**Kick-off memo: large poseable robot figure with light, sound and slime play**

A consumer toy brand wants a large robot for its hero range, made under contract: 100,000 a year, for children from three years. It is mid-priced. Cost counts on every unit, but it must feel like the biggest figure on the shelf.

The child poses the robot and walks it along by hand. The brand's artwork shows a horned robot with a winged jet pack, a dart launcher for a right hand and a gripping left hand. The chest opens to a cockpit, and the boots open to hide a ball. Water-based slime poured on the head must light the eyes and start speech.

Targets:
- 300 to 380 mm tall; at most 250 wide and 170 deep with arms down; at most 700 g with cells.
- Arms raise at least 200° forward. Each leg swings at least 15° forward and back. Every pose holds, with a 20 g figure in the hand.
- It stands, legs straight, on an 8° slope facing uphill.
- Hands and feet survive a 70 N pull or push in any direction.
- The cockpit takes the brand's pilot, 45 tall, 35 wide and 25 deep. A boot takes its 19 mm ball.
- A dart leaves with at most 0.08 J, and the launcher must not fire a pencil.
- 3 V from two AAA (IEC R03) cells, four hours of talking per set, and a shop demonstration setting. The cells are reached only with a tool.
- The head sheds slime and is wiped clean. It is never dipped.
- EN 71, ASTM F963 and IEC 62115 apply.

The maker is a contract toy factory with toolmaking, plastics, decorating, sewing, electronics and packing lines, and the usual outside suppliers of metalwork, rubber, fasteners and printed goods.

---

**1. Loads from a child's hands**

- A 70 N push at the fingertips, 107 mm from the shoulder, gives 7.5 N m. At the sole, 148 mm below the hip, it gives 10.4 N m. These loads size the joints.
- Holding a pose needs far less. A 40 g arm with its centre at 60 mm, plus a 20 g figure at 107 mm, needs 0.045 N m. An 80 g leg with its centre at 90 mm needs 0.07 N m.

**2. Joints that hold any angle**

- Ratchets hold well but move in steps. At 15° a step, a 61 mm thigh moves the boot 16 mm, half of the margin that keeps the robot upright. Plastic squeezed on plastic is stepless, but it creeps and goes slack.
- I choose rubber O-rings squeezed by a fifth, 21 in all.
- Elbows, hips and knees use a 30 mm ball split into two halves on one screw. A 14 x 2 ring sits between hub and drum. The screw seats on its own shoulder and leaves 0.4 mm of float, so its tightness does not set the friction.
- Legs get a 3 x 10 screw with a 9 mm head, elbows a 2.6 x 8.
- Each half has a hollow 16 mm peg with an 18 mm square flange, caught between ribs of the shells next to it. In upper arm and pelvis the peg turns against another ring. Elsewhere it is keyed and glued.
- Holding a leg takes 0.07 N m / 7 mm = 10 N of drag at the hub. I estimate 0.4 N m from these rings, 0.2 at the shoulder swing and 0.15 at its spread. All are to be tested.

**3. A shoulder that clears its own armour**

- A hollow 16 mm axle turns in the torso, and its 6 mm lug carries the upper arm on two trunnions. The yellow guard is pegged to the axle and swings with it. Fixed to the torso, it would block the raised arm.
- The arm swings from 46° back to 239° forward, where it meets the wing.
- With the arm spread to 45°, the hand is about 120 mm from the axle's hollow section (16 outside, 12.2 inside, modulus 266 mm³), so 70 N gives 32 MPa. ABS yields near 42.
- The lug is weaker. Its pocketed part is a 2.4 mm web between 6 mm rims, with a modulus of about 41 mm³ against a push forward or back. The hand is then 88 mm further out, so the lug alone would see 70 x 88 / 41 = 150 MPa.

**4. Everything electric in the head**

- With the pilot's room in front, only about 8 mm is left behind the cockpit, and a cell needs 10.3. Cells would fit the jet pack, but then leads cross the turning neck and more weight hangs behind the heels.
- So cells, board, switch, speaker and LEDs all go in the 90 x 78 mm head, and no wire crosses a joint.
- The battery door hooks in by a tab and closes with one M2.5 screw in a brass insert. The child's parent turns the head aside to reach it past the jet pack.
- A three-place slide switch gives on, off and shop demonstration.

**5. Slime: sense it, then shed it**

- A capacitive pad under the skin would also answer a palm. Two nickel-plated brass studs, 24 mm apart, sense slime that bridges them.
- They sit in unbroken plastic, 5 mm ahead of the head's main seam, and a lip runs under that seam. A shelf closes the mask's top edge above the eyes, and a flange on the slider covers the switch opening.

**6. Standing with a heavy head**

- The estimated centre of mass is 175 mm up and 5 mm behind the knees' line. The sole is 66 x 97 mm, and its underside reaches 34.7 mm behind that line. It tips at atan(29.7/175) = 9.6°.

**7. A launcher for darts only**

- The spring has 0.55 mm wire, 7.45 mm mean diameter and six coils: k = 79,300 x 0.55⁴ / (8 x 7.45³ x 6) = 0.37 N/mm. Pressed 16.6 mm it pushes with 6.1 N and stores 0.05 J, so even a loss-free shot stays under 0.08 J.
- A round bore is easier to mould but fires a pencil. The cross-shaped bore passes nothing round above about 3.3 mm.
- A sliding catch drops into the dart's notch, and the round badge pushes it clear.

**8. Openings that survive misuse**

- The hatch turns 100° on a 3 mm steel pin. Its knuckles are open below through a 2.5 mm throat, so a child who leans on it pulls it off the pin and can press it back. A leaf in the cockpit roof latches it.
- The toe cap lifts 26.6°, which raises its front rim about 32 mm and lets the 19 mm ball out.

**9. Skins**

- Blow-moulded limbs need fewer pieces, but they cannot carry the ribs that hold the pegs. Injection-moulded half shells can, and 100,000 a year pays for the moulds.
- Walls are mostly 1.5 or 1.6 mm, and 1.8 under screws and in the launcher. Skins have 1° of draft and ribs 0.6°.
- The left upper arm's front shell, turned round, is the right arm's back. The thighs share moulds the same way.

**Making**

- ABS, injection moulded: shells, balls, boots, head, jet pack and most small pieces.
- Other mouldings: PC for the tinted lenses and window; plasticised PVC for the horns, whose tips give; TPE for the hand; PP for the darts; acetal for the plunger, which runs dry.
- Metal: headed brass studs, stamped phosphor bronze contacts, coiled springs.
- The cockpit screen is die-cut PET film, and the sound board is FR4.
- Bought: O-rings, 27 screws, hinge pin, insert, washer, switch, speaker, LEDs, connectors, cells.
- Pelvis and upper arms close round running joints, where solvent could creep in, so they are welded by ultrasound. Most other shells are solvent-glued.

**Assembly and service**

1. Screw the balls together and fit their rings. Close thighs, shins and the left forearm round them.
2. Load plunger and spring in the barrel, then close the launcher.
3. Weld the upper arms round axles and elbows, and peg on the guards.
4. Weld the pelvis round hips and waist, and glue on the torso front.
5. Lay in neck and arms, and screw on the torso back with its cockpit liner.
6. Drop on the neck collar. Plug the head's two halves together and screw them shut round the neck.
7. Fit horns, cells and door. Screw on the jet pack from inside the cockpit, and cover those screws with the screen.
8. Fit hatch, pin and darts.

The owner changes only the cells. The screen must be peeled off to remove the jet pack.

**Check against the brief**

- Size: met. 337 tall (300 to 380 allowed), about 220 wide over wing pod and spare dart (250), about 145 deep (170).
- Mass: 525 g estimated for plain shells. Ribs and fillets may bring it to about 600. To be weighed.
- Arm and leg travel: met, 239° for 200° and at least 18° for 15°.
- Poses hold: to be tested.
- 8° slope: 9.6° calculated, to be tested.
- 70 N: not met at hip, knee, elbow and shoulder by the sum, the rest to be tested. A sideways push at the foot is the leg's worst case: the hip's hollow peg alone would see 70 x 165 / 257 mm³ = 45 MPa, above the 42 at which ABS yields, so the pelvis's socket round the ball must share the load. How much it takes is unknown, and the peg's root is weaker still, as only half of its round joins the ball. The knee's root, the same half of a 16 mm round, would alone see 70 x 102 / 98 mm³ = 73 MPa. The elbow's root is the same, 75 mm from the fingertips, and a push across its hinge would alone give it 70 x 75 / 98 mm³ = 54 MPa. Before release the pegs of hip, knee and elbow must be made stronger from the root up and the shoulder's lug thicker, and a leg must take the 70 N sideways, and an arm across its elbow's hinge. The model still has the weaker pegs and lug. The waist also relies on its glue, whose stress under 70 N must be worked out too.
- Pilot and ball: met. The cockpit has about 50 mm of height for 45, over 45 of width for 35 and 28 of depth for 25, and the boot's cradle is 20 wide for the 19 mm ball.
- Dart energy: met, at most 0.05 J. Pencils: met.
- 3 V, cells behind a screw, demonstration setting: met.
- Four hours: about 800 mAh / 160 mA = 5 h, to be tested.
- Slime: sensing, shedding and wiping clean to be tested. The switch opening and ear holes are not sealed, so a dipped head will flood.
- Standards: to be tested.
- Volume: met by the moulding. A 40 s shot makes 100,000 in about 1,100 hours per cavity, or 4,400 for leg ball halves and toe pivots, four to a robot. That assembly keeps up isn't shown: its time per robot has to be worked out.
- Cost: not costed, so still open. The many pieces and glued seams add to it, and a unit cost must be drawn up and put to the buyer.
- The jet pack's buttons and lever are ornaments only.

design.py (build123d, millimetres) builds the pieces and their assembly, and ends with product, the parts list, where each made piece names the folder of its shop programs. Its other words: bodies: what moves as one, the first standing still; joins: how the copies of a body hold; joints: a tree, each at 0 in the pose drawn; stops: copies that meet at the end of a range; followers: pushed along until they touch; springs: their two ends; cables: drawn only; order: each copy with the way it comes from, and how far; show: about six seconds of the product at work; limbs: a latch, tab or flap that bends as part of its piece; yearly: how many are made in a year; spec: the ratings, loads, sizes and flows of such a product; drives: what moves each axis; tools: tool points with their payload. Part 1 of 4:

FILE: design.py
"""Ultimate Red Titan: a poseable play robot with a slime sensor, a cockpit, opening boots and a dart launcher.
The robot faces -y and its left is +x. Limbs, trunk and head are pairs of moulded shells that part at y = 0 of their own frame."""

import math
from bisect import bisect
from functools import cache
from itertools import accumulate

from build123d import *


FRONT, BACK = -1, 1
LEFT, RIGHT = 1, -1
CUT = Mode.SUBTRACT
TO_BACK, TO_FRONT = Rot(-90, 0, 0), Rot(90, 0, 0)  # point a piece's z along y

# Moulding and fastening
WALL, THICK, RIB = 1.6, 1.8, 1.2  # walls are thick under screws and flanges, and in the launcher
DRAFT, RIB_DRAFT = 1.0, 0.6
SHUT_DRAFT = 3  # of edges along which a mould's halves shut on each other
PLAY = 0.15  # a side, in bearings and seats
LEAD = 0.4  # lead-in of pins, sockets and seats
ROOT_R, CORNER_R = 0.5, 0.8  # fillets at the roots of ribs and bosses, and inside the corners between walls
GATE_ROOM, GATE_WAY = 0.6, 3.2  # the height and width left free where a gate's mark faces another piece
WELD_W, WELD_H, WELD_MELT = 0.8, 0.6, 0.3  # the ridge of an ultrasonic seam, and how far it melts down before the seam shuts
LINE_WIDE, LINE_DEEP = 0.6, 0.35  # panel lines
RIVET_D, RIVET_HIGH = 4.0, 0.5  # imitation rivets
DOWEL_D, DOWEL_IN = 2.6, 3.0  # pins that locate glued shells
SCREW_D, PILOT_D, BOSS_D, WELL_D = 2.6, 2.1, 5.2, 5.4  # thread-forming screws in ABS
SMALL_D, SMALL_PILOT_D, SMALL_BOSS_D = 2.2, 1.8, 4.8
SCREW_L, SMALL_L = 8, 6.5
SPIGOT = 1.5  # a front shell's screw boss enters the back shell so far
SCREW_SEAT = SPIGOT + THICK

# Skeleton
HEAD_Z = 286.5
SHOULDER_X, SHOULDER_Z, UPPER_ARM = 65, 225, 47
HIP_X, HIP_Z = 23.5, 148
KNEE_X, KNEE_Z = 33.5, 87
ANKLE_Y, ANKLE_Z = 7, 36
HINGE_Y, HINGE_Z = -24.5, 182
PACK_Y = 51

SPREAD = {LEFT: 11.5, RIGHT: 19}
ELBOW = {LEFT: 7, RIGHT: 17}
TOE_OUT = {LEFT: 7, RIGHT: 1}
STRIDE = {LEFT: 4, RIGHT: -4}

# Travel
NECK_TURN = 45
SPREAD_LEAST, SPREAD_MOST = 9, 45
HATCH_SWING = 100

# Ball joints of elbows, hips and knees; places along a peg count from the ball's centre
BALL_D, BALL_MARK_D, BALL_BAND = 30, 10, 8
BALL_WALL, CUP_AT, CUP_BACK = 1.5, 9.5, 0.5  # the cups stand back from the seam, clear of its solvent
BALL_ROOT_R = 0.4  # fillets between hub, gussets and wall
PEG_D, PEG_BORE, PEG_FLOOR = 16, 12.4, 17
FLANGE_AT, FLANGE_T, FLANGE_W, FLANGE_R = 18.7, 3, 18, 5.5
PEG_END, STUB_END = FLANGE_AT + FLANGE_T + 0.2 + RIB, 25  # a cap's peg runs on past its flange to take a friction ring
STEP_AT, END_FLOAT = 3.2, 0.4  # the screw's shoulder seats on the cap's boss and leaves the back free to turn
BALL_SCREWS = {"elbow": dict(d=2.6, length=8, step_d=4.6, step_l=3, head_d=6.2, boss_d=5.4),
               "leg": dict(d=3, length=10, step_d=5.6, step_l=4, head_d=9, boss_d=6.2)}
HUB_D, HUB_CORD, HUB_RING_Y = 14, 2, 2

# O-rings serve as friction rings, and are squeezed by a fifth
RING_CORD, SQUEEZED = 1.5, 0.8
RING_SQUEEZED = SQUEEZED * RING_CORD
RING_GROOVE, RING_LIP = 1.8, 1.1
RING_LEAD, RING_LEAD_ANGLE = 0.85, 20  # the lead-in of a bore that a ring is pushed into, ISO 3601-2

# Head, from its centre
HEAD_HALF, HEAD_R, HEAD_N = 45, 39, 2.15
HEAD_FLOOR, CROWN_SEAM = -36.5, 5
FACE_GATE_X = 11  # under the head, inside the collar's bore
CROWN_SCREWS = [(22.5, 23.5), (-22.5, 23.5)]
FACE_SCREWS = [(20.5, -25), (-20.5, -25)]
CROWN_LINE = [(-29, 24.5), (-15.5, 29), (-11, 22.5), (0, 21.5), (11, 22.5), (15.5, 29), (29, 24.5)]
STUD_X, STUD_Z, STUD_HEAD, STUD_HIGH, STUD_R = 12, 37.2, 3.2, 1.8, 0.8
STUD_Y, STUD_GRIP, STUD_D, STUD_L = -5, 2.8, 2.5, 6  # in the unbroken crown, ahead of the seam
STUD_GROOVE_D, STUD_GROOVE = 2, (-5.2, -4)  # the lead is wrapped in it and soldered
LIP_HALF, LIP_HIGH = 34, 2  # the lip under the crown's seam turns slime away
FACE_LIP_HALF, FACE_LIP = 27, (-1.6, 2.3)  # the face's lip, which locates the crown, below and above their seam
EAR_X, EAR_Z, EAR_TILT, EAR_D, EAR_HIGH = 42.3, -7, 11, 26, 9.7
EAR_BACK = -4.7  # underside of the ear's flange
SPEAKER_AT, SPEAKER_TURN = EAR_BACK - 0.1 - RIB, 60  # turned so that its pads lie clear of the rib behind it
HORN_BACK = 17
HORN = [(52, HORN_BACK, 49.5), (50, HORN_BACK, 50.5), (27, HORN_BACK, 19), (40, HORN_BACK, 0), (47.5, HORN_BACK, 0), (49, -3, 39.5), (46, -3, 39.5),
        (31, -1, 22), (47, -8, 5), (40, -8, 9)]
HORN_HOLLOW = [(49.7, HORN_BACK + 1, 46), (30, HORN_BACK + 1, 19.5), (46.5, HORN_BACK + 1, 8),
               (47.1, -1.2, 37.5), (34, 0.6, 22.5), (45.6, -4.6, 13)]
HORN_FLASH = [(10, 37), (2.5, 35), (5, 29), (1.5, 27.5), (8, 17), (6.5, 25), (10.5, 26.5), (8, 32.5)]
KEEL, KEEL_T, KEEL_FRONT = [(34.5, 17.5), (41, 22.5)], 2.2, -2
MASK_R, MASK_Y, MASK_T = 85, 41.3, 2.6
MASK = [(0, -15), (10, -15.5), (22, -17), (30.5, -16.5, 1.5), (40, 1.5), (42.5, -1, 0.5), (49, 13), (55.5, 21.5, 1), (53, 23, 1), (46.5, 20),
        (43.5, 21.3, 0.8), (22, 14), (0, 8)]
MASK_PEGS = [(0, -9, -33), (31, 11.5, -22), (-31, 11.5, -22)]  # x, z and the y of the tip
EYE = [(10.6, -9.5), (12.5, -11.2), (20, -11.4), (27.5, -10.8), (29.6, -8.5), (28, -2), (23.5, 4), (18, 5.8), (13, 3.8), (10.6, -2)]
BROW = [(0, 6.3), (22, 12.4), (33, 16.3)]  # a shelf behind the mask's top edge is glued to the crown and sheds the slime
LED_X, LED_Z, HOLDER_Y, HOLDER_SCREW_X, PLATE_T = 19.5, -3, -30.2, 7, 1.6
EYE_HOLE_D, EYE_TUBE_BORE, EYE_TUBE_END = 9, 5.6, -31  # a tube on each lens is cemented in the face
CLIP_GAP, CLIP_HIGH = 4.4, 5  # a fork on the LED holder gathers the leads
CELL_Y, CELL_Z, CELL_PITCH, CELL_L, CELL_D = 17.7, -6.2, 16.6, 44.3, 10.3  # IEC R03 (AAA) cells
BAY_HALF_X, BAY_HALF_Z, BAY_FLOOR = 26.1, 13.7, 12.5
BAY_RIM_R = 0.3  # blunts the edge of the door's ledge
RAIL_AT, RAIL_W, RAIL_HIGH, RAIL_SLOT = 3.4, 1.4, 9.5, 0.5  # rails hold each contact to the bay's wall
CELL_STOPS = {"+": 21.4, "-": 22.5}  # the same rails stop the cell's can before it overbends a leaf
DOOR_HALF_X, DOOR_HALF_Z, DOOR_SLIT = 27.6, 14.4, (21.8, -3, 5)
DOOR_T, DOOR_SEAT, DOOR_SKIRT, KEEPER_D, KEEPER_T = 1.5, 33.5, 2.2, 4.6, 0.5
DOOR_TAB_W, DOOR_TAB_END, DOOR_TAB = 5, 29.2, (1.9, 3.2)  # hooks under the head's wall, so far inside the skin
DOOR_SCREW_D, DOOR_SCREW_L, INSERT_D, INSERT_L = 2.5, 6, 3.5, 5  # M2.5 in a heat-set insert
SWITCH_Z, SWITCH_Y, SWITCH_SCREW_X = 15.5, 25.3, 12.2
KNOB_W, KNOB_H, KNOB_RIBS = 5.6, 6, 4
SHUTTER_W, SHUTTER_H, SHUTTER_T = 15.4, 8.4, 1  # the slider's flange covers the opening in every position
BOARD_W, BOARD_H, BOARD_T, BOARD_Y, BOARD_SCREW_X = 30, 25, 1.2, 4.7, 11.5
CONTACT_T, CONTACT_W, CONTACT_R, CONTACT_BEND = 0.2, 6, 0.6, 157
CONTACT_FOLD, CONTACT_LEAF, CONTACT_PLATE = 12, 8.5, (10, 9)
TAG_W, TAG_L, TAG_SLOT, HOOK_BEND, HOOK_L = 3, 8.5, 2.2, 170, 7

# Trunk; rows are z, x from, x to, depth and fullness
TORSO = [(175, -36, 36, 24, 2.4), (185, -39, 39, 27.5, 2.3), (200, -43.2, 43.2, 31.5, 2.2), (215, -48, 48, 33, 2.2), (230, -51.5, 51.5, 33, 2.2),
         (240, -51.5, 51.5, 31, 2.2), (247, -48.5, 48.5, 25.5, 2.3), (252, -41, 41, 16.5, 2.4), (255.5, -32.5, 32.5, 5.5, 2.4)]
TORSO_BACK_DEPTH, TORSO_BACK_N = 0.82, 2.7
TORSO_BOTTOM, TORSO_SIDE, SIDE_WALL = 179, 48.5, 3
NECK_Z, COLLAR_HALF, COLLAR_SLOPE, COLLAR_DIP = 248.9, 22, 31, 9
TORSO_SCREWS = [(35.6, 239.5), (-35.6, 239.5), (33, 187.5), (-33, 187.5)]
TORSO_RIVETS = [(40, 244.5), (40.4, 210), (32.4, 184.5)]
CHEVRON = [(0, 193.4), (29.5, 210), (50, 218)]
HATCH = [(0, 240), (29.5, 240, 4), (29.5, 200), (24, TORSO_BOTTOM), (0, TORSO_BOTTOM)]
HATCH_T, HATCH_GAP = 2.4, 0.3
HATCH_GATE_X = 20.5  # on the hatch's lower edge, over a step in the waist
WINDOW_Z, WINDOW_D, WINDOW_RIM_D, WINDOW_RIM_Y, WINDOW_SEAT = 219.5, 31.6, 36, -35.5, -30.8
KNUCKLE_D, KNUCKLE_IN, KNUCKLE_OUT, HINGE_PIN_D, HINGE_PIN_L = 6, 9, 17, 3, 32
HINGE_RECESS = [(23.4, TORSO_BOTTOM - 1), (23.4, HINGE_Z + 0.5), (KNUCKLE_OUT - 0.5, HINGE_Z + 5)]
HINGE_THROAT = 2.5  # the hatch's knuckles are open below, and let go of the pin if the open hatch is leant on
GRIP_HALF, GRIP = 11, [(-30.5, 236), (-31.4, 236), (-32, 239), (-31.8, 242.4), (-30.4, 242.4), (-30.6, 239.9), (-30, 239.9)]
LATCH_W, LATCH_Z, LATCH_TIP, LATCH_LIFT = 16.6, (237.6, 240), -27.3, 3  # a spring leaf in the cockpit's roof
BEAD_W, BEAD_Y, BEAD_Z, BEAD_HIGH, BEAD_RAMP = 8, -26, 237.8, 1.1, 45  # the hatch's bead, which clicks into the leaf's eye
LINER = [(0, 239), (30.7, 239, 3), (30.7, 200), (24.5, 184), (0, 184)]
LINER_BACK, CONSOLE = 17.6, [(8.6, 170), (8.6, 191), (17.6, 203)]
LINER_T, LINER_PEGS = 1.5, [(21, 222), (-21, 222)]
SCREEN_W, SCREEN_H, SCREEN_R, SCREEN_Z, SCREEN_T = 53, 30, 1.5, 221.5, 0.2
NECK_D, NECK_BORE, NECK_KEY_W, NECK_KEY_R = 12, 8.2, 14, 4
STOP_R, STOP_HALF, DISC_D = 14, 20, 18  # the neck's stop tab and round flange
NECK_COLLAR_D, NECK_COLLAR_T = 39, 1
NECK_STEP_D, NECK_COLLAR_LEAD = 26, 0.3  # a low step round the neck's rim centres the collar, and the face's gate mark runs above it
WAIST = (36, 24.8, 2.4)
WAIST_NECK_X, WAIST_NECK_Y, WAIST_FLANGE, FLOOR_FRONT = 10, 6, 2.6, -11.5
WAIST_FEET_X, WAIST_FEET_Y = 12, (20.8, 22.4)  # glued on the pelvis's deck close to its wall
PELVIS = [(141, -24, 24, 12, 2.2), (148, -32, 32, 20, 2.2), (157, -37, 37, 25, 2.3), (167, -39, 39, 27, 2.4), (179, -38.5, 38.5, 26.5, 2.4)]
PELVIS_TOP, PELVIS_BEVEL, PELVIS_CUT = 175.5, 1.5, [(0, 130), (45, 130), (45, 159), (27, 156, 8), (10, 143.5, 6), (0, 143.5)]

# Jet pack, from its seam
PACK = [(178, -28, 28, 12, 2.8), (188, -33.5, 33.5, 16, 2.8), (205, -37, 37, 18.5, 2.8), (225, -38.5, 38.5, 19, 2.6), (241, -34.5, 34.5, 17.5, 2.4),
        (251, -27, 27, 15, 2.2), (258, -19, 19, 11.5, 2.2), (262, -12, 12, 8, 2.2)]
PACK_FRONT_DEPTH, PACK_WALL = 1.24, 1.5
PACK_BOTTOM, PACK_TOP, PACK_FACE = 181.5, 266, 25
PACK_PEG, PACK_PEG_D, PACK_PEG_TIP = (0, 207), 3.2, 20.5
PACK_SCREWS, PACK_PAD = [(16, 230), (-16, 230)], (24.3, 27)  # driven from the cockpit, under the screen
NOZZLE_X, NOZZLE = 19.5, [(10, 177), (8, 181), (8, 187)]
NOZZLE_HOLE_D = 2  # lets the solvent's vapour out of the closed pack
PANEL = [(0, 255.5), (11, 253), (18.5, 245), (20.5, 235), (18.2, 218), (11.5, 203), (5, 196), (0, 194.5)]
PANEL_T, BADGE_Z = 2.2, 236.5
BUTTONS, BUTTON_D = [(10, 218), (-10, 218), (0, 207)], 11.3
VENTS, VENT_W, VENT_DEEP = [(21, 34.5, 202.5), (19, 33.5, 198), (17.5, 31.5, 193.5)], 2.6, 0.6  # x from, x to and z
VALLEY_Y, VALLEY = 17.5, [(9, 178), (5.5, 197)]  # between the tanks
LEVER_Z, LEVER_D, LEVER_PIN_X, LEVER_PIN_D = 283.5, 15.4, 4.2, 1.8
POD_X, POD_D, POD_BOTTOM, POD_TOP, POD_COLLAR, POD_SLOT = 101, 13.4, 197, 232.5, (201, 207), (210, 222)
POD_STEP_D, POD_STEP = 12.2, 199.5
POD_BANDS = [[(-7.5, 229), (-2, 219), (3, 213), (7.5, 210)], [(-7.5, 216.5), (0, 211), (7.5, 208)]]
WING = [(20, 243), (28, 247.5), (64, 242, 120), (94.2, 227), (94.2, 221.9), (99, 221.9), (99, 210.1), (94.2, 210.1), (94.2, 207.3), (92.7, 207.3),
        (92.7, 203), (50, 200.5), (45, 193.5), (20, 193.5)]
WING_STREAK = [(64.5, 237.5), (58, 226), (53, 212), (52, 206), (54.5, 212), (60.5, 225), (68.5, 236)]
WING_T, WING_BEAD_T, WING_BEAD_W = 2.4, 3.4, 1.6
WING_PEGS = [(26.5, 201), (26.5, 236)]

# Arms, from the shoulder and from the elbow; outlines are (r, z)
ARM = [(15.9, -43), (17.7, -30), (18.1, -19), (17.2, -9), (15.3, 0), (12.5, 7.4), (7.3, 12.6), (0, 14.5)]
ARM_RIM = -40
ARM_LINE = [(-19, -21), (-12, -22), (-2, -27.5), (9, -24), (14, -15), (19, -14)]
ARM_RIVETS = [(-9.5, -13), (12.3, -12), (-10, -35.5), (12, -35.5)]
ARM_NOTCH = 80  # the shallow band that carries the lug's slot on over the shoulder ends so far from upright
LUG_T, LUG_WEB, LUG_EDGES, LUG_DISC_D = 6, 2.4, (30, 122), 13  # the lug's edges from upright
LUG_POCKET = [(-13.6, -5.6), (-8.8, -2.6), (-8.8, 3), (-6.8, 7), (-10, 12.8), (-10, 16.4), (-13.6, 16.4)]
TRUNNION_D, TRUNNION_END, ARM_STOPS_T = 8, 8.5, (3.2, 2.4)
AXLE_DISC_D, AXLE_BEARING = 20, (34.9, 36.3)  # the axle's flange, and its inner bearing in the torso
GUARD = [(-12, -27.9, 17.2, 18.5, 2.6), (0, -27.5, 16.9, 18.1, 2.6), (13, -27, 16.3, 17.4, 2.6), (19, -26, 15.2, 16.3, 2.5), (23, -24, 12.5, 14, 2.4),
         (25.5, -20, 7, 9, 2.3)]
GUARD_ARCH = [(-16.1, -10), (-13.5, -9), (-4, 10, 4), (15, 13), (40, 13), (40, -30), (-45, -30), (-45, 34), (-15.5, 34)]
GUARD_CAP_D, GUARD_CAP_Z, GUARD_CAP_HIGH = 26, 21.5, 8.2
GUARD_SEAT, GUARD_PEGS = 19, (-9.5, 0)
FOREARM = [(-57, -15, 14, 14.5, 2.4), (-45, -17, 18.5, 17.5, 2.4), (-30, -17.3, 21, 19, 2.4), (-12, -16.4, 20.8, 18.7, 2.3), (6, -15.4, 17.4, 17.2, 2.1)]
FOREARM_TOP = [(-30, -8), (1, -7.5, 10), (25, 6.5), (25, 20), (-30, 20)]
FOREARM_END = [(-30, -30), (-1, -41), (10, -53, 1.5), (25, -46), (25, -70), (-30, -70)]
ZIGZAG = [(-20, -20.5), (-8, -13.5), (2, -22), (12, -15), (23, -21.5)]
FINGER, FINGER_D, FINGER_PITCH = [(4.5, -25), (5.5, -44), (5, -53), (-2, -56.5), (-7.5, -55.5)], 8, 7
THUMB, THUMB_Y = [(-6, -25), (-10, -37), (-15.5, -45), (-12.5, -50)], -5
PALM_HALF, PALM_T = 13.5, 3
WRIST, WRIST_EYE_D, WRIST_PIN_D, WRIST_PIN_END = (-1.5, -32), 13, 6, 14  # a pin across the forearm passes through an eye of the hand
LAUNCHER = [(10, -58), (16, -48), (18.8, -40), (20, -30), (19.8, -20), (18.8, -12), (18.2, -8)]
LAUNCHER_END, LAUNCHER_STEP, CUFF_D = -55.5, -10.5, 34.4
LAUNCHER_LINE = [(9, -11.5), (14.3, -30), (8, -53.5)]
CLIP_X, CLIP_Z = -24.2, (-35, -24)
TRIGGER_Z, TRIGGER_D, TRIGGER_FACE, TRIGGER_BACK, TRIGGER_TRAVEL = -29.5, 20.6, -23.2, -17, 2.1
DART_L, DART_TIP, DART_W, DART_H, DART_WEB = 62, 11.2, 6, 5, 1.8
DART_TAPER = 1.2  # the spare dart wedges in its clip
DART_CORE_D = 3  # a core hole keeps the tip's wall thin
GUN_BORE, SPRING_FITTED, PLUNGER_T, STROKE = 8.6, 6.4, 1.5, 15
DART_TAIL = -PEG_FLOOR - SPRING_FITTED - PLUNGER_T
CATCH_TOP, CATCH_T, CATCH_W, CATCH_BACK, CATCH_SEAT = DART_TAIL - STROKE - 1.3, 2.2, 9.2, 8.6, 15
CATCH_LEAD_W, CATCH_LEAD_H = 0.6, 1  # the lead-in under the catch's edge, wider than the dart's play in the bore
SPRINGS = {"launch": dict(wire=0.55, outer=8, active_coils=6, free_length=23, fitted_length=SPRING_FITTED),
           "trigger": dict(wire=0.4, outer=5, active_coils=4, free_length=8.6, fitted_length=CATCH_SEAT - CATCH_BACK)}

# Thigh from the hip; shin and boot from the floor under the knee
THIGH = [(16.6, -62), (20.2, -49), (21.8, -36), (21.9, -27), (20.6, -17), (18.3, -8), (15.6, 1)]
THIGH_LEAN = math.degrees(math.atan2(KNEE_X - HIP_X, HIP_Z - KNEE_Z))
THIGH_TOP = [(-30, -11.5), (-5, -6.5, 20), (30, 0), (30, 20), (-30, 20)]
THIGH_END = [(-30, -57), (2, -57.5), (4.5, -54.5, 1.5), (14.5, -54.5, 1.5), (17, -57.5), (40, -56.5), (40, -80), (-30, -80)]
THIGH_LINE = [(-19, -45), (-1, -42.5), (2.5, -23), (28, -20.5)]
THIGH_RIVETS = [(4, -18), (-5, -36.5)]
OVAL_Z, OVAL_HALF, OVAL_FACE, OVAL_BACK, OVAL_PITCH = -33, (8.2, 12.5), 30.2, 20.4, 5
SHIN = [(22.6, 0), (23, 20), (23, 36), (22.6, 50), (21.5, 65), (19.6, 80), (17.8, 91)]
SHIN_TOP = [(0, 81.5), (9.5, 81.5, 2), (13.5, 87.5, 2), (30, 87.5), (30, 100), (0, 100)]
SHIN_SCOOP, SCOOP_DEEP = [(0, 46), (7, 46), (11.5, 33.5), (11.5, 29.5), (0, 29.5)], 2
SHIN_RIVETS = [(14, 78.5), (17.5, 41)]
HEEL_TOP, HEEL_SLOPE, HEEL_BACK, HEEL_N = 31.5, 10, (31, 24.5), 2.5
HEEL_SCREWS, HEEL_SEAT, HEEL_DECK = [(0, 13), (0, -8)], 6, 24
HEEL_LEDGE, HEEL_LAP_HALF, KERB_TOP = 5, 13, 5.5
SOLE = [(0, -60.5), (14, -59), (26, -52), (32, -40), (33, -27), (31.5, -12), (30.2, 3), (29.3, 18), (23.5, 30.5), (12, 35.5), (0, 36.5)]
SOLE_T, SOLE_FLOOR, TREADS = 12, 3, (-44, -33, -22, -11, 4, 20)
CRADLE_Y, CRADLE_D, CRADLE_END = -38, 20, -53
TOE = [(10, -34.3, 34.3, 31.2, 2.5), (19, -32.7, 32.7, 30.2, 2.5), (27, -27.5, 29, 28, 2.5), (33, -18.5, 24, 25, 2.5), (37, -6, 18, 19, 2.5)]
TOE_Y, TOE_GAP = -24, 2.8
TOE_LINE = [(-18.5, -19), (-18, -36), (-11.5, -53.5), (-6, -55.1), (0, -55.6), (6, -55.1), (11.5, -53.5), (18, -36), (18.5, -19)]
TOE_LINE_LEDGE = [(0, 20.7), (6, 21.2), (11.7, 22.4), (30, 22.4), (30, 50)]  # on the steep front the line's lower side is a ledge
CHEEK = [(-16, SOLE_T + 0.5), (16.8, SOLE_T + 0.5, 1), (16.4, 46, 9), (1, 46, 8), (-7, 34, 6), (-16, 32)]
CHEEK_IN, CHEEK_OUT = 23.3, 26
PIVOT_D, PIVOT_HEAD_D, PIVOT_END = 6, 15, 14.5
PIVOT_NECK, PIVOT_FLATS, PIVOT_CORE_D = (18.8, 22.5), 4.2, 2.2
TOE_RING_SEAT = 1.6  # its depth in the cheek, under the pivot's head

# Where pieces meet, from the straight limb: arm against wing, elbow out and in, hip and knee back and forward, boot against boot, toe cap up
SWING_LIMITS = {LEFT: (-46.1, 239), RIGHT: (-47.4, 241.8)}
ELBOW_LIMITS = {LEFT: (-16.4, 49.5), RIGHT: (-35, 53.2)}
HIP_LIMITS = {LEFT: (-18.4, 27.4), RIGHT: (-21.7, 22.9)}
TURN_LIMITS, STEP = {LEFT: (-3, 36), RIGHT: (-14.2, 49.5)}, 8  # the right leg turns so far with the left a step further forward
KNEE_LIMITS, TOE_LIFT = (-18.1, 18.1), 26.6

# The board's two keyed sockets, JST ZH: the row's y on the board, and the leads from -x to +x
PLUG_PITCH, PLUG_PIN_D, SOCKET_DEEP, SOCKET_HIGH, PLUG_HIGH = 1.5, 0.5, (-2.2, 1.3), 4.5, 6.2
LOOMS = {"rear": (10, ["cell -", "cell +", "switch try", "mode try", "switch common", "mode common", "switch on"]),
         "front": (-9, ["right stud", "right eye +", "right eye -", "left eye -", "left eye +", "left stud", "speaker +", "speaker -"])}

# Bought slide switch and loudspeaker
SLIDE_SWITCH_L = 10.6  # body length along the travel
SLIDE_SWITCH_W = 6.6  # body width
SLIDE_SWITCH_H = 4.5  # body height, along the lever
SLIDE_SWITCH_TURN = 0  # 0: lever up from the board, 90: lever level with the board
SLIDE_SWITCH_MID = 2.25  # height of the body's middle above the board
SLIDE_SWITCH_LEVER = 4  # how far the lever stands out
SLIDE_SWITCH_LEVER_X = 2  # lever size along the travel
SLIDE_SWITCH_LEVER_Y = 1.5  # lever size across
SLIDE_SWITCH_TRAVEL = 2  # travel from one position to the next
SLIDE_SWITCH_WAYS = 3  # positions
SLIDE_SWITCH_PINS = [[x, y] for y in (1.25, -1.25) for x in (-3, -1, 1, 3)]  # pins' places on the board, x and y
SLIDE_SWITCH_PEGS = [-5.1, 5.1]  # x of the frame's solder legs, if it has them
SLIDE_SWITCH_PIN = 0.6  # pin width
SPEAKER_D = 28  # outside diameter
SPEAKER_H = 5  # depth over all
SPEAKER_RIM = 2  # width of the gasket on the rim
SPEAKER_RIM_H = 0.6  # gasket thickness
SPEAKER_TRAY = 2.6  # basket depth, rim to floor
SPEAKER_FLOOR = 22  # diameter of the basket's floor
SPEAKER_CUP = 13.5  # magnet cup diameter
SPEAKER_VENT = 2.2  # vents in the floor


# ---------------------------------------------------------------- sketches and drafted features
def tan(angle):
    return math.tan(math.radians(angle))


def polar(radius, angle):
    """A point at that angle from the second axis toward the first."""
    return radius * math.sin(math.radians(angle)), radius * math.cos(math.radians(angle))


def spot(point, axis, level):
    """A sketch point in space. Sketches square to x are (y, z), to y (x, z), to z (x, y)."""
    u, v = point[:2]
    return Vector({"x": (level, u, v), "y": (u, level, v), "z": (u, v, level)}[axis])


def rect(u0, u1, v0, v1, radius=0):
    (u0, u1), (v0, v1) = sorted((u0, u1)), sorted((v0, v1))
    return [(u0, v0, radius), (u1, v0, radius), (u1, v1, radius), (u0, v1, radius)]


def flipped(points):
    return [(-p[0], *p[1:]) for p in reversed(points)]


def mirrored(points):
    """A whole outline from its half at u >= 0."""
    return list(points) + [p for p in flipped(points) if p[0]]


def oval(half_u, half_v, n=2.0, centre=(0, 0), count=16):
    """Points round an oval; n is 2 for an ellipse and more for a fuller one."""
    power = lambda value: math.copysign(abs(round(value, 9)) ** (2 / n), value)
    fine = [(half_u * power(u), half_v * power(v)) for u, v in (polar(1, k / 2) for k in range(721))]
    return [(centre[0] + u, centre[1] + v) for u, v in spaced(fine, count + 1)[:-1]]


def spaced(points, count):
    """That many points at even steps along a line of points."""
    run = [0, *accumulate(math.dist(a, b) for a, b in zip(points, points[1:]))]
    return [between(run, points, run[-1] * k / (count - 1)) for k in range(count)]


def between(keys, points, key):
    k = min(max(bisect(keys, key) - 1, 0), len(keys) - 2)
    return tuple(a + (b - a) * (key - keys[k]) / (keys[k + 1] - keys[k]) for a, b in zip(points[k], points[k + 1]))


def shifted(before, point, after, by):
    """A corner with both of its sides moved to the right by that much, and how it turns."""
    a, b = (Vector(*point[:2]) - Vector(*before[:2])).normalized(), (Vector(*after[:2]) - Vector(*point[:2])).normalized()
    move = Vector(a.Y + b.Y, -a.X - b.X) * (by / (1 + a.dot(b)))
    return point[0] + move.X, point[1] + move.Y, math.copysign(1, a.cross(b).Z)


def grown(points, by):
    """A closed outline moved outward; a third number is that corner's radius."""
    by *= math.copysign(1, sum(a[0] * b[1] - a[1] * b[0] for a, b in zip(points, points[1:] + points[:1])))
    moved = [shifted(points[k - 1], p, points[(k + 1) % len(points)], by) for k, p in enumerate(points)]
    return [(u, v, max(p[2] + turn * by, 0.1) if len(p) > 2 and p[2] else 0) for p, (u, v, turn) in zip(points, moved)]


def strip(points, width):
    """The outline of a band along an open line of points."""
    past = lambda a, b: (2 * a[0] - b[0], 2 * a[1] - b[1])
    line = [past(points[0], points[1]), *points, past(points[-1], points[-2])]
    edge = lambda by: [shifted(*line[k:k + 3], by)[:2] for k in range(len(points))]
    return edge(width / 2) + edge(-width / 2)[::-1]


def loop(points, axis, level, smooth=False):
    """A closed wire: straight sides with round corners, or one smooth curve."""
    at = [spot(p, axis, level) for p in points]
    if smooth:
        return Wire([Edge.make_spline(at, periodic=True, parameters=list(range(len(at) + 1)))])
    ends, edges = [], []
    for k, p in enumerate(points):
        a, b = (at[k - 1] - at[k]).normalized(), (at[(k + 1) % len(at)] - at[k]).normalized()
        radius, half = p[2] if len(p) > 2 else 0, math.acos(max(a.dot(b), -1)) / 2
        reach = radius / math.tan(half)
        ends.append((at[k] + a * reach, at[k] + (a + b).normalized() * (radius / math.sin(half) - radius) if radius else None, at[k] + b * reach))
    for (start, middle, end), following in zip(ends, ends[1:] + ends[:1]):
        edges += [Edge.make_three_point_arc(start, middle, end)] if middle else []
        edges.append(Edge.make_line(end, following[0]))
    return Wire(edges)


def pad(points, axis, start, end, draft=DRAFT, smooth=False):
    """An outline drawn at start and pushed to end. It narrows by the draft, and widens if that is negative."""
    first = loop(points, axis, start, smooth)
    if not draft:
        return Solid.extrude(Face(first), spot((0, 0), axis, end - start))
    return Solid.make_loft([first, loop(grown(points, -abs(end - start) * tan(draft)), axis, end, smooth)], ruled=True)


def slab(points, axis, reach, draft=DRAFT, middle=0):
    """An outline on the parting line, drafted both ways."""
    far = grown(points, -reach * tan(draft))
    return Solid.make_loft([loop(far, axis, middle - reach), loop(points, axis, middle), loop(far, axis, middle + reach)], ruled=True)


def rod(point, axis, start, end, d, draft=0.0):
    """A round post or hole of diameter d at start."""
    a, b = spot(point, axis, start), spot(point, axis, end)
    place, length = Plane(a, z_dir=b - a), abs(end - start)
    return Solid.make_cone(d / 2, d / 2 - length * tan(draft), length, place) if draft else Solid.make_cylinder(d / 2, length, place)


def turned(points, side=0):
    """An outline (r, z) revolved about z: all round, or the half on that side of y = 0."""
    return Solid.revolve(Face(loop([(p[0] * (side or 1), *p[1:]) for p in points], "y", 0)), 180 if side else 360, Axis.Z)


def along(point, axis, start, end):
    """Points a turned outline's z from start to end."""
    a, b = spot(point, axis, start), spot(point, axis, end)
    return Plane(a, z_dir=b - a)


def pin(point, axis, start, end, d, draft=RIB_DRAFT):
    """A post of diameter d at start, with a lead-in at its tip."""
    length = abs(end - start)
    tip = d / 2 - length * tan(draft)
    return along(point, axis, start, end) * turned([(0, 0), (d / 2, 0), (tip, length - LEAD), (tip - LEAD, length), (0, length)])


def socket(point, axis, start, end, d, draft=RIB_DRAFT):
    """A hole of diameter d, with a lead-in at its mouth at start."""
    length = abs(end - start)
    return along(point, axis, start, end) * turned([(0, -0.1), (d / 2 + LEAD + 0.1, -0.1), (d / 2, LEAD), (d / 2 - length * tan(draft), length), (0, length)])


def seat(centre, axis, start, end, d):
    """A bore along x or z in the seam of two shells. Each half has a lead-in at its mouth."""
    mouth = [(centre + u, y) for u, y in mirrored([(d / 2 - 2 * LEAD, 2), (d / 2 + LEAD, 0), (d / 2 - 2 * LEAD, -2)])]
    point, mouth = ((centre, 0), mouth) if axis == "z" else ((0, centre), [corner[::-1] for corner in mouth])
    return rod(point, axis, start, end, d).fuse(pad(mouth, axis, start, end, 0))


def ball(d, centre=(0, 0, 0), side=0):
    """A ball with its poles on y, or its half on that side."""
    return Solid.make_sphere(d / 2, Plane(centre, x_dir=(0.8, 0, 0.6), z_dir=(0, side or 1, 0)), 0 if side else -90)


# ---------------------------------------------------------------- sculpted skins
def inset_line(points, inset, count=121):
    """Points along a smooth rising line (r, z), moved inward by inset."""
    line = Edge.make_spline([Vector(r, z) for r, z in points],
                            tangents=None if points[-1][0] else [(points[1][0] - points[0][0], points[1][1] - points[0][1]), (-1, 0)])
    fine = [(line.position_at(k / (count - 1)), line.tangent_at(k / (count - 1))) for k in range(count)]
    return [(p.X - inset * way.Y, p.Y + inset * way.X) for p, way in fine]


def barrel(points, side, inset=0.0):
    """Half of a round body about z, from its smooth outline (r, z); inset gives the same skin further in."""
    line = [Vector(round(r, 6) * side, 0, z) for r, z in spaced(inset_line(points, inset), 14)]
    domed = not points[-1][0]
    skin = Edge.make_spline(line, tangents=[line[1] - line[0], (-side, 0, 0)] if domed else None)
    back = [line[-1], *([] if domed else [Vector(0, 0, line[-1].Z)]), Vector(0, 0, line[0].Z), line[0]]
    return Solid.revolve(Face(Wire([skin, *(Edge.make_line(a, b) for a, b in zip(back, back[1:]))])), 180, Axis.Z)


def levels(rows, inset, count):
    """Rows (z, x0, x1, depth, n) at even steps along the skin, moved inward by inset."""
    lines = [inset_line([(sign * row[k] + 100, row[0]) for row in rows], inset) for k, sign in ((1, -1), (2, 1), (3, 1))]
    low, high = max(line[0][1] for line in lines), min(line[-1][1] for line in lines)
    heights = [low + (high - low) * k / 200 for k in range(201)]
    fine = [(z, *(between([p[1] for p in line], line, z)[0] - 100 for line in lines)) for z in heights]
    return [(z, -left, right, depth, between([row[0] for row in rows], rows, z)[4]) for z, left, right, depth in spaced(fine, count)]


def hull(rows, side, inset=0.0, count=12):
    """Half of a sculpted body, lofted through oval sections that leave the parting with draft."""
    sections, steps = [], 10
    for z, x0, x1, depth, n in levels(rows, inset, count):
        half, lean = (x1 - x0) / 2, tan(2 * DRAFT) * depth
        arch = oval(depth, half, n, count=2 * steps)[:steps + 1]
        points = [Vector((x0 + x1) / 2 + x * (1 - lean * y / depth / half), side * round(y, 6), z) for y, x in arch]
        ways = [Vector(-lean, way * side * depth).normalized() * (points[1] - points[0]).length for way in (1, -1)]
        sections.append(Wire([Edge.make_spline(points, ways, parameters=list(range(steps + 1)), scale=False)]))
    skin = Shell.make_loft(sections).face()
    rims = skin.edges().sort_by(Axis.Z)
    chords = [Edge.make_line(rim @ 0, rim @ 1) for rim in (rims[0], rims[-1])]
    caps = [Face(Wire([rim, chord])) for rim, chord in zip((rims[0], rims[-1]), chords)]
    return Solid(Shell([skin, *caps, Face(Wire([chords[0], rims[1], chords[1], rims[2]]))]))


def dome(rows, inset=0.0, count=10, middle=0.0):
    """A sculpted body all round, lofted through rows (z, x0, x1, half depth, n) about y = middle."""
    return Solid.make_loft([loop(oval((x1 - x0) / 2, depth, n, ((x0 + x1) / 2, middle), 20), "z", z, True)
                            for z, x0, x1, depth, n in levels(rows, inset, count)])


def trim(points, side, inset=0.0):
    """What is cut from a shell's side view. Its faces lean with the draft; inset moves them into the shell."""
    return pad(grown(points, inset), "y", 0, side * 60, -DRAFT)


# ---------------------------------------------------------------- features that the shells share
def rib(x0, x1, z0, z1, side, start=0.0):
    """A web that runs along the pull from start to the wall."""
    return pad(rect(x0, x1, z0, z1), "y", side * start, side * 45, -RIB_DRAFT)


def eased(room, radius, where=lambda point: True):
    """The room inside a shell with its corners rounded: those off the seam whose middle lies where it is asked."""
    solids = []
    for solid in room.solids():
        beside, corners = {}, []
        for face in solid.faces():
            for edge in face.edges():
                beside.setdefault(edge, []).append(face)
        for edge, faces in beside.items():
            point = edge @ 0.5
            if len(faces) == 2 and abs(point.Y) > CORNER_R and where(point):
                a, b = (face.normal_at(point) for face in faces)
                if a.get_angle(b) > 30 and not solid.is_inside(point + (a - b).normalized() * 0.05):
                    corners.append(edge)
        solids.append(solid.fillet(radius, corners) if corners else solid)
    return Compound(solids)


def ribbed(room, ribs, where=lambda point: True, radius=ROOT_R):
    """The room inside a shell, less ribs and bosses that stand on its wall with a fillet."""
    skins = [Compound([face for part in parts for face in part.faces()]) for parts in (ribs, [room])]
    return eased(room.cut(*ribs), radius, lambda point: where(point) and all(skin.distance_to(point) < 0.002 for skin in skins))


def boss(point, side, d=BOSS_D, bore=PILOT_D, start=0.0, lead=LEAD):
    """A hollow post from start to the wall. One that starts beyond the seam enters the other shell, and its nose has a lead-in too."""
    length = 45 - start
    taper, nose = length * tan(RIB_DRAFT), [(d / 2 - LEAD, 0), (d / 2, LEAD)] if start < 0 else [(d / 2, 0)]
    return along(point, "y", side * start, side * 45) * turned(
        [(bore / 2 + lead, 0), *nose, (d / 2 + taper, length), (bore / 2 + 0.02 - taper, length), (bore / 2 + 0.02, lead)])


def nose_of(post):
    """What a front shell's post has beyond the seam."""
    return post & pad(rect(-100, 100, -100, 300), "y", 0, 20, 0)


def screw_boss(point):
    return boss(point, FRONT, start=-SPIGOT)


def dowel(point, side, start=0.0):
    """The front shell has the pin and the back shell its socket."""
    if side == BACK:
        return boss(point, side, DOWEL_D + 2.4, DOWEL_D + 0.15, start)
    return rod(point, "y", 0, side * 45, DOWEL_D, -RIB_DRAFT)


def dowel_tips(points):
    return [pin(point, "y", 0, DOWEL_IN + 1, DOWEL_D, DRAFT) for point in points]


def well_tube(point):
    return rod(point, "y", 0, 45, WELL_D + 2.8, -RIB_DRAFT)


def well(point, more=0.0):
    """The recess of a screw's head in a back shell."""
    return rod(point, "y", SCREW_SEAT - more, 45, WELL_D + 2 * more, -RIB_DRAFT)


def screw_holes(points):
    """In a back shell: the boss's socket, the shank's hole and the head's recess."""
    return [socket(point, "y", 0, SPIGOT, BOSS_D + 0.15).fuse(rod(point, "y", 0, SCREW_SEAT + 1, SCREW_D + 0.3), well(point)) for point in points]


def peg_seat(x, z, way, side, keyed=True, reach=60):
    """Ribs on both faces of a ball's flange. Where the peg is not keyed it turns, and the far rib squeezes a friction ring."""
    top, half = z + way * (FLANGE_AT + FLANGE_T), FLANGE_W / 2 + PLAY
    near, far = z + way * (FLANGE_AT - 0.2), top + way * 0.2
    ribs = [rib(x - reach, x + reach, face, face + out * RIB, side) for face, out in ((near, -way), (far, way))]
    bearing = seat(x, "z", z, far + way * 5, PEG_D + (0.2 if keyed else 2 * PLAY))
    if keyed:
        return [part.cut(bearing) for part in ribs]
    lip = rib(x - half - 1.4, x + half + 1.4, far + way * 0.5, top + way * (RING_GROOVE + RING_LIP), side)
    groove = seat(x, "z", top - way, top + way * RING_GROOVE, PEG_D + 2 * RING_SQUEEZED)
    return [ribs[0].cut(bearing), ribs[1].fuse(lip).cut(bearing, groove)]


def peg_keys(x, z, way, side):
    """Walls beside a ball's flange, from rib to rib, which keep it from turning."""
    half, ends = FLANGE_W / 2 + PLAY, (z + way * (FLANGE_AT - 0.7), z + way * (FLANGE_AT + FLANGE_T + 0.7))
    return [rib(x + s * half, x + s * (half + RIB), *ends, side) for s in (1, -1)]


def ball_seat(x, z, way, side, keyed=True):
    """The peg's seat, and a cup round the ball that takes side loads off the peg."""
    cup = rib(x - 60, x + 60, z + way * CUP_AT, z + way * (CUP_AT + RIB), side, CUP_BACK).cut(ball(BALL_D + 2 * PLAY, (x, 0, z)))
    return [*peg_seat(x, z, way, side, keyed), cup]


def gate_flat(r, start, end):
    """A flat at +x on a round rim, which keeps the gate's mark off the bore round it."""
    return pad(rect(r + PLAY - GATE_ROOM, 2 * r, -r, r), "z", start, end, -DRAFT)


def weld_ridges(seams, wall):
    """Energy directors on a front shell's seam, drawn as moulded. They land on the floor of the back shell's rebates, and melt into them."""
    return [pad(strip(line, WELD_W), "y", 0, WELD_H, 30) for line in seams(wall - WELD_W / 2 - 0.1)]


def weld_rebates(seams, wall):
    """Shallower than the ridges, and just large enough for their melt."""
    return [pad(grown(strip(line, 2 * WELD_W), 0.15), "y", 0, WELD_H - WELD_MELT, 0) for line in seams(wall)]


def engraving(skin, side, lines=(), rivets=(), rings=(), wide=LINE_WIDE):
    """Cutters for panel lines, rivet seats and rings; skin is the body at their floor."""
    ends = ("y", 0, side * 60)
    cutters = [pad(strip(line, wide), *ends, 0) for line in lines] + [rod(point, *ends, RIVET_D) for point in rivets]
    cutters += [rod(point, *ends, d + wide).cut(rod(point, *ends, d - wide)) for point, d in rings]
    return [cutter.cut(skin) for cutter in cutters]


def rivet_heads(skin, side, rivets):
    """Low domes that stand in the rivet seats."""
    heads = []
    for point in rivets:
        at, normal = skin.find_intersection_points(Axis(spot(point, "y", side * 60), (0, -side, 0)))[0]
        rise = LINE_DEEP + RIVET_HIGH
        heads.append(Plane(at, z_dir=normal) * turned([(0, -0.4), (1.45, -0.4), (1.45, rise, 1), (0, rise)]))
    return heads


def both_sides(points):
    return list(points) + flipped(points)


def sector(radius, first, last):
    return [(0, 0), *(polar(radius, first + (last - first) * k / 4) for k in range(5))]


# ---------------------------------------------------------------- ball joints
def ball_peg(way, side):
    """The hollow peg of a ball half, with its square flange. Beyond the seam it clears the other half."""
    end = STUB_END if side == FRONT else PEG_END
    with BuildPart() as peg:
        add(pin((0, 0), "z", way * (BALL_D / 2 - 4), way * end, PEG_D, 0))
        flange = rect(-FLANGE_W / 2, FLANGE_W / 2, -FLANGE_W / 2, FLANGE_W / 2, FLANGE_R)
        band = rect(0.01 - FLANGE_W / 2, FLANGE_W / 2 - 0.01, way * FLANGE_AT, way * (FLANGE_AT + FLANGE_T))
        add(pad(flange, "z", 0, way * end, 0) & slab(band, "y", FLANGE_W, RIB_DRAFT))
        add(rod((0, 0), "y", 0, -side * 10, BALL_D + 0.6, -DRAFT), mode=CUT)
        add(ball(BALL_D - THICK, side=side), mode=CUT)
    return peg.part


def peg_core(way, past=0.0):
    return rod((0, 0), "z", way * PEG_FLOOR, way * (STUB_END + 0.5 + past), PEG_BORE, -DRAFT)


def ball_skin(side, kind):
    """Hips and knees show a band round their middle."""
    half, y = ball(BALL_D, side=side), BALL_BAND / 2
    root = 2 * (math.sqrt((BALL_D / 2) ** 2 - y ** 2) - LINE_DEEP)
    step = rod((0, 0), "y", side * y, side * (y + 2), BALL_D + 2).cut(rod((0, 0), "y", side * y, side * (y + 2), root, DRAFT))
    return half.cut(step.cut(rod((0, 0), "z", 0, -side * BALL_D, PEG_D + 1))) if kind == "leg" else half

def ball_ribs(way, side, ledge, start, web_from):
    """Four ledges that keep the friction ring in place, and two webs to the peg's root."""
    ledges = [Rot(0, angle, 0) * rib(*ledge, -RIB / 2, RIB / 2, side, start) for angle in range(0, 360, 90)]
    return ledges + [rib(x - RIB / 2, x + RIB / 2, way * web_from, way * BALL_D, side, 0.5 if side == BACK else 0) for x in (3, -3)]


@cache
def make_ball_cap(kind):
    """The half with the round mark. Its hub carries the friction ring, and the screw holds in its boss."""
    r, end, screw = HUB_D / 2, HUB_RING_Y + HUB_CORD, BALL_SCREWS[kind]
    gussets = [Rot(0, angle, 0) * rib(-BALL_D, BALL_D, -RIB / 2, RIB / 2, FRONT) for angle in (45, -45)]
    hub = TO_BACK * turned([(r - 1, end), (r - 0.4, end), (r - 0.01, end - 0.7), (r + 0.19, -BALL_D / 2), (r - 1.35, -BALL_D / 2), (r - 1.15, 0), (r - 1.05, 0)])
    post = rod((0, 0), "y", STEP_AT, 1 - BALL_D / 2, screw["boss_d"], -RIB_DRAFT)
    inside = (Rot(0, 45, 0) * hub).fuse(Rot(0, 45, 0) * post, *gussets, *ball_ribs(1, FRONT, (r - 0.5, r + 1.3), HUB_CORD / 2 + 0.2 - HUB_RING_Y, r - 1.3))
    with BuildPart() as cap:
        add(ball_skin(FRONT, kind))
        add(ball_peg(1, FRONT))
        add(eased(ball(BALL_D - 2 * BALL_WALL, side=FRONT).cut(inside), BALL_ROOT_R), mode=CUT)
        add(nose_of(inside))
        add([peg_core(1), socket((0, 0), "y", STEP_AT, THICK - BALL_D / 2, 0.8 * screw["d"] + 0.05)], mode=CUT)
        add(engraving(ball(BALL_D - 2 * LINE_DEEP), FRONT, rings=[((0, 0), BALL_MARK_D)]), mode=CUT)
    return cap.part


def ball_well(kind, more=0.0):
    screw = BALL_SCREWS[kind]
    return rod((0, 0), "y", STEP_AT + screw["step_l"] - END_FLOAT - more, BALL_D, screw["head_d"] + 0.4 + 2 * more, -RIB_DRAFT)


@cache
def make_ball_back(kind):
    """The half with the screw's recess. It turns on the cap's boss, and its drum squeezes the friction ring."""
    r, screw = HUB_D / 2 + SQUEEZED * HUB_CORD, BALL_SCREWS[kind]
    drum = TO_BACK * turned([(r + 0.45, 0.3), (r + 1.1, 0.3), (r + 1.26, BALL_D / 2), (r - 0.14, BALL_D / 2), (r + 0.01, 1)])
    tube = rod((0, 0), "y", 0.3, BALL_D / 2, screw["boss_d"] + 2.9, -DRAFT).fuse(
        rod((0, 0), "y", HUB_RING_Y + HUB_CORD + END_FLOAT, BALL_D / 2, screw["head_d"] + 3, -DRAFT))
    ribs = ball_ribs(-1, BACK, (r - 1.2, r + 0.5), HUB_RING_Y + HUB_CORD / 2 + 0.4, r)
    with BuildPart() as back:
        add(ball_skin(BACK, kind))
        add(ball_peg(-1, BACK))
        add(ribbed(ball(BALL_D - 2 * BALL_WALL, side=BACK), [drum, tube], radius=BALL_ROOT_R).cut(*ribs), mode=CUT)
        add([peg_core(-1), ball_well(kind), socket((0, 0), "y", 0.3, STEP_AT + 0.3, screw["boss_d"] + 0.4)], mode=CUT)
        add(rod((0, 0), "y", 0, STEP_AT + screw["step_l"], screw["step_d"] + 0.4, RIB_DRAFT), mode=CUT)
    return back.part


# ---------------------------------------------------------------- legs
@cache
def thigh_form(side, inset):
    return Rot(0, -THIGH_LEAN, 0) * barrel(THIGH, side, inset)


def thigh_ends(side):
    return [trim(THIGH_TOP, side), trim(THIGH_END, side)]


def oval_outline(more=0.0):
    return oval(OVAL_HALF[0] + more, OVAL_HALF[1] + more, centre=(0, OVAL_Z))


def oval_window():
    return pad(oval_outline(0.1), "x", OVAL_BACK + 1, OVAL_FACE, 0, True)


@cache
def make_thigh(side):
    """The shell that is the left leg's front is the right leg's back."""
    dowels, skin = [(-5.5, -30.5), (12, -30.5)], thigh_form(side, LINE_DEEP)
    balls = [(0, 0, -1, side), (KNEE_X - HIP_X, KNEE_Z - HIP_Z, 1, side)]
    clear = slab(rect(OVAL_BACK - 0.25, 80, OVAL_Z - OVAL_HALF[1] - 2, OVAL_Z + OVAL_HALF[1] + 1.2), "y", OVAL_HALF[0] + 1.3)  # for the oval's flange
    ribs, keys = ([part.cut(clear) for place in balls for part in parts(*place)] for parts in (ball_seat, peg_keys))
    with BuildPart() as thigh:
        add(thigh_form(side, 0))
        add(engraving(skin, side, [THIGH_LINE], THIGH_RIVETS), mode=CUT)
        add(ribbed(thigh_form(side, WALL), ribs + [dowel(point, side) for point in dowels]).cut(*keys), mode=CUT)
        add([*thigh_ends(side), oval_window()], mode=CUT)
        add(rivet_heads(skin, side, THIGH_RIVETS) + (dowel_tips(dowels) if side == FRONT else []))
    return thigh.part


@cache
def oval_form(inset):
    rise = [(OVAL_BACK - 1, 0), (OVAL_FACE - 7, 0.15), (OVAL_FACE - 4, 0.6), (OVAL_FACE - 1.6, 2.2), (OVAL_FACE, 5.4)]
    sections = [loop(oval(OVAL_HALF[0] - inset - less * (1 - inset / 7), OVAL_HALF[1] - inset - less * 1.6 * (1 - inset / 9), centre=(0, OVAL_Z)),
                     "x", x - inset * less / 5.4, True) for x, less in rise]
    return Solid.make_loft(sections[:2], ruled=True).fuse(Solid.make_loft(sections[1:]))


@cache
def make_thigh_oval():
    with BuildPart() as blister:
        add(oval_form(0))
        add([pad(rect(-10, 10, z - LINE_WIDE / 2, z + LINE_WIDE / 2), "x", OVAL_FACE - 4.5, OVAL_FACE + 1, 0).cut(oval_form(LINE_DEEP))
             for z in (OVAL_Z + OVAL_PITCH * (k - 1.5) for k in range(4))], mode=CUT)
        add(pad(oval_outline(1), "x", OVAL_BACK, OVAL_BACK + 1.5, 0, True))
        add(pad(rect(-20, 20, -60, 0), "x", OVAL_BACK - 5, OVAL_BACK, 0), mode=CUT)
        add(oval_form(1.6), mode=CUT)
    return blister.part


@cache
def shin_form(side, inset):
    return barrel(SHIN, side, inset)


def above_heel():
    rise = tan(HEEL_SLOPE) * 30
    return pad([(-30, HEEL_TOP + rise), (30, HEEL_TOP - rise), (30, 120), (-30, 120)], "x", -40, 40, 0)


def below_heel():
    return pad(rect(-29, 29, -10, 60), "x", -39, 39, 0).cut(above_heel())


def shin_ends(side):
    return [trim(mirrored(SHIN_TOP[1:-1]), side), trim(rect(-40, 40, -10, SOLE_FLOOR), side) if side == FRONT else below_heel()]


def pivot_slots():
    """Forks in the shin's back: one in each wall for a pivot's flats, and one in each inner rib for its tip."""
    def fork(s, half, x0, x1, end_r):
        end = ANKLE_Y + PIVOT_D / 2 + 0.05
        side = [(-1, half + 2 * LEAD), (ANKLE_Y - PIVOT_D / 2, half), (end, half, end_r)]
        return pad([(y, ANKLE_Z + way * z, *r) for way in (1, -1) for y, z, *r in side[::way]], "x", s * x0, s * x1, 0)
    return [fork(s, *sizes) for s in (1, -1) for sizes in ((PIVOT_FLATS / 2 + 0.05, PIVOT_NECK[0] - 0.5, 26, 0.5),
                                                           (PIVOT_D / 2 + 0.05, PIVOT_END - 1, PIVOT_NECK[0] - 0.5, PIVOT_D / 2 - 0.05))]


HEEL_D = 2 * SHIN[2][0]
SHIN_BORE = HEEL_D - 2 * WALL


def heel_ledge():
    """In the shin's front; the heel's deck is glued on it."""
    return rib(-30, 30, HEEL_DECK - RIB, HEEL_DECK, FRONT).cut(rod((0, 0), "z", 0, 40, SHIN_BORE - 2 * HEEL_LEDGE))


def shin_scoop(more=0.0):
    return trim(mirrored(SHIN_SCOOP[1:-1]), FRONT, more).cut(shin_form(FRONT, SCOOP_DEEP + more))


@cache
def make_shin(side):
    dowels, rivets, skin = [(11, 53), (-11, 53)], both_sides(SHIN_RIVETS), shin_form(side, LINE_DEEP)
    ribs, keys = ball_seat(0, KNEE_Z, -1, side), peg_keys(0, KNEE_Z, -1, side)
    forks = [rect(s * (PIVOT_NECK[0] + 0.15), s * (PIVOT_NECK[1] - 0.05), ANKLE_Z - 4.5, ANKLE_Z + 4.5) for s in (1, -1)]
    if side == FRONT:
        ribs += [rib(x, 3 * x, z - RIB / 2, z + RIB / 2, side, 0.2).fuse(dowel((x, z), side)) for x, z in dowels]  # webs tie the pins to the wall
        ribs.append(heel_ledge())
        keys.append(shin_scoop(WALL - 0.2))
    else:  # bearings of the toe cap's pivots
        ribs += [dowel(point, side) for point in dowels]
        keys += [rib(s * (PIVOT_END + 0.5), s * (PIVOT_END + 0.5 + RIB), HEEL_TOP - 8, ANKLE_Z + 7, side) for s in (1, -1)]
        keys += [pad(fork, "y", 0, 20, -RIB_DRAFT) for fork in forks]
    with BuildPart() as shin:
        add(shin_form(side, 0))
        add(engraving(skin, side, rivets=rivets) + ([shin_scoop()] if side == FRONT else []), mode=CUT)
        if side == BACK:
            add([pad(fork, "y", 0, ANKLE_Y + PIVOT_D / 2 + 1, RIB_DRAFT) for fork in forks])
        add(ribbed(shin_form(side, WALL), ribs, lambda point: abs(point.Z - HEEL_DECK) > ROOT_R).cut(*keys), mode=CUT)  # the heel's seat stays square
        add(shin_ends(side) + (pivot_slots() if side == BACK else []), mode=CUT)
        add(rivet_heads(skin, side, rivets))
        if side == FRONT:  # tongues close the forks
            add(dowel_tips(dowels))
            add([pad(rect(s * (SHIN_BORE / 2 + 0.05), s * (HEEL_D / 2 - 0.2), ANKLE_Z - PIVOT_FLATS / 2, ANKLE_Z + PIVOT_FLATS / 2), "y", 0,
                     ANKLE_Y - PIVOT_D / 2 - 0.05) for s in (1, -1)])
    return shin.part


def heel_form(inset, low, high):
    """As wide as the shin, and sloping out behind it."""
    sizes = lambda z: between([SOLE_FLOOR, HEEL_TOP + 1], [(HEEL_D / 2 + 0.2, HEEL_BACK[0]), (HEEL_D / 2 - 0.1, HEEL_BACK[1])], z)
    return Solid.make_loft([loop(oval(*(size - inset for size in sizes(z)), HEEL_N, count=20), "z", z, True) for z in (low, high)], ruled=True)


def before_heel():
    """Under the deck the heel's front edges fall back, behind the toe cap's cheeks and the sole's rim."""
    foot = 0.1 + (HEEL_DECK - SOLE_FLOOR) * tan(SHUT_DRAFT)
    return pad([(foot, SOLE_FLOOR), (0.1, HEEL_DECK), (0.2, HEEL_TOP + 1), (-40, HEEL_TOP + 1), (-40, SOLE_FLOOR)], "x", -40, 40, 0)


HEEL_DECK_D = SHIN_BORE - 0.24


def heel_lap():
    """Stands up inside the shin's back, and is glued to it."""
    r, foot = SHIN_BORE / 2, HEEL_DECK + 1
    wall = turned([(r - 1.5, foot), (r + 0.5, foot), (r + 0.5, HEEL_TOP + 1), (r - 1.4, HEEL_TOP + 1)], BACK)
    clear = turned([(r + 0.02, foot), (r + 1, foot), (r + 1, HEEL_TOP + 2), (r - LEAD - 0.1, HEEL_TOP + 2), (r - LEAD - 0.1, HEEL_TOP + 1),
                    (r - 0.06, HEEL_TOP + 1 - LEAD)]) & above_heel()
    return (wall & pad(rect(-HEEL_LAP_HALF, HEEL_LAP_HALF, 0, 30), "z", foot, 40)).cut(clear)


@cache
def make_heel():
    """The back of the boot. Its deck lies on the ledge in the shin's front, and the sole's screws hold in its bosses."""
    room = heel_form(WALL, SOLE_FLOOR - 1, HEEL_DECK)
    with BuildPart() as heel:
        add(heel_form(0, SOLE_FLOOR, HEEL_TOP + 1))
        add(room.fillet(CORNER_R, room.faces().sort_by(Axis.Z)[-1].edges()), mode=CUT)
        add(rod((0, 0), "z", HEEL_DECK + THICK, HEEL_TOP + 2, SHIN_BORE - 0.1, -DRAFT), mode=CUT)
        add([before_heel(), above_heel()], mode=CUT)
        add([rod((0, 0), "z", HEEL_DECK, HEEL_DECK + THICK, HEEL_DECK_D, DRAFT).cut(heel_ledge()), heel_lap()])
        add([rod(point, "z", HEEL_SEAT, HEEL_DECK + 1, BOSS_D, -RIB_DRAFT) for point in HEEL_SCREWS])
        add([socket(point, "z", HEEL_SEAT, HEEL_DECK, PILOT_D + 0.04) for point in HEEL_SCREWS], mode=CUT)
    return heel.part


def shin_step():
    """On the sole's floor: the shin's front stands on it all round, outside a kerb."""
    r, foot = SHIN[0][0] - WALL - 0.1, SOLE_FLOOR - 1.5
    kerb = turned([(r - 1.3, foot), (r + 0.04, foot), (r, KERB_TOP - LEAD), (r - LEAD, KERB_TOP), (r - 1.25, KERB_TOP)], FRONT)
    step = turned([(r - 1, foot), (r + 2, foot), (r + 1.9, KERB_TOP - 1), (r - 1, KERB_TOP - 1)], FRONT) & shin_ends(FRONT)[1]
    return kerb.fuse(step) & pad(rect(-30, 30, -30, -1), "z", foot, KERB_TOP + 1)


def sole_wells(more=0.0):
    return [rod(point, "z", HEEL_SEAT - THICK + more, -1, WELL_D + 2 * more, -DRAFT) for point in HEEL_SCREWS]
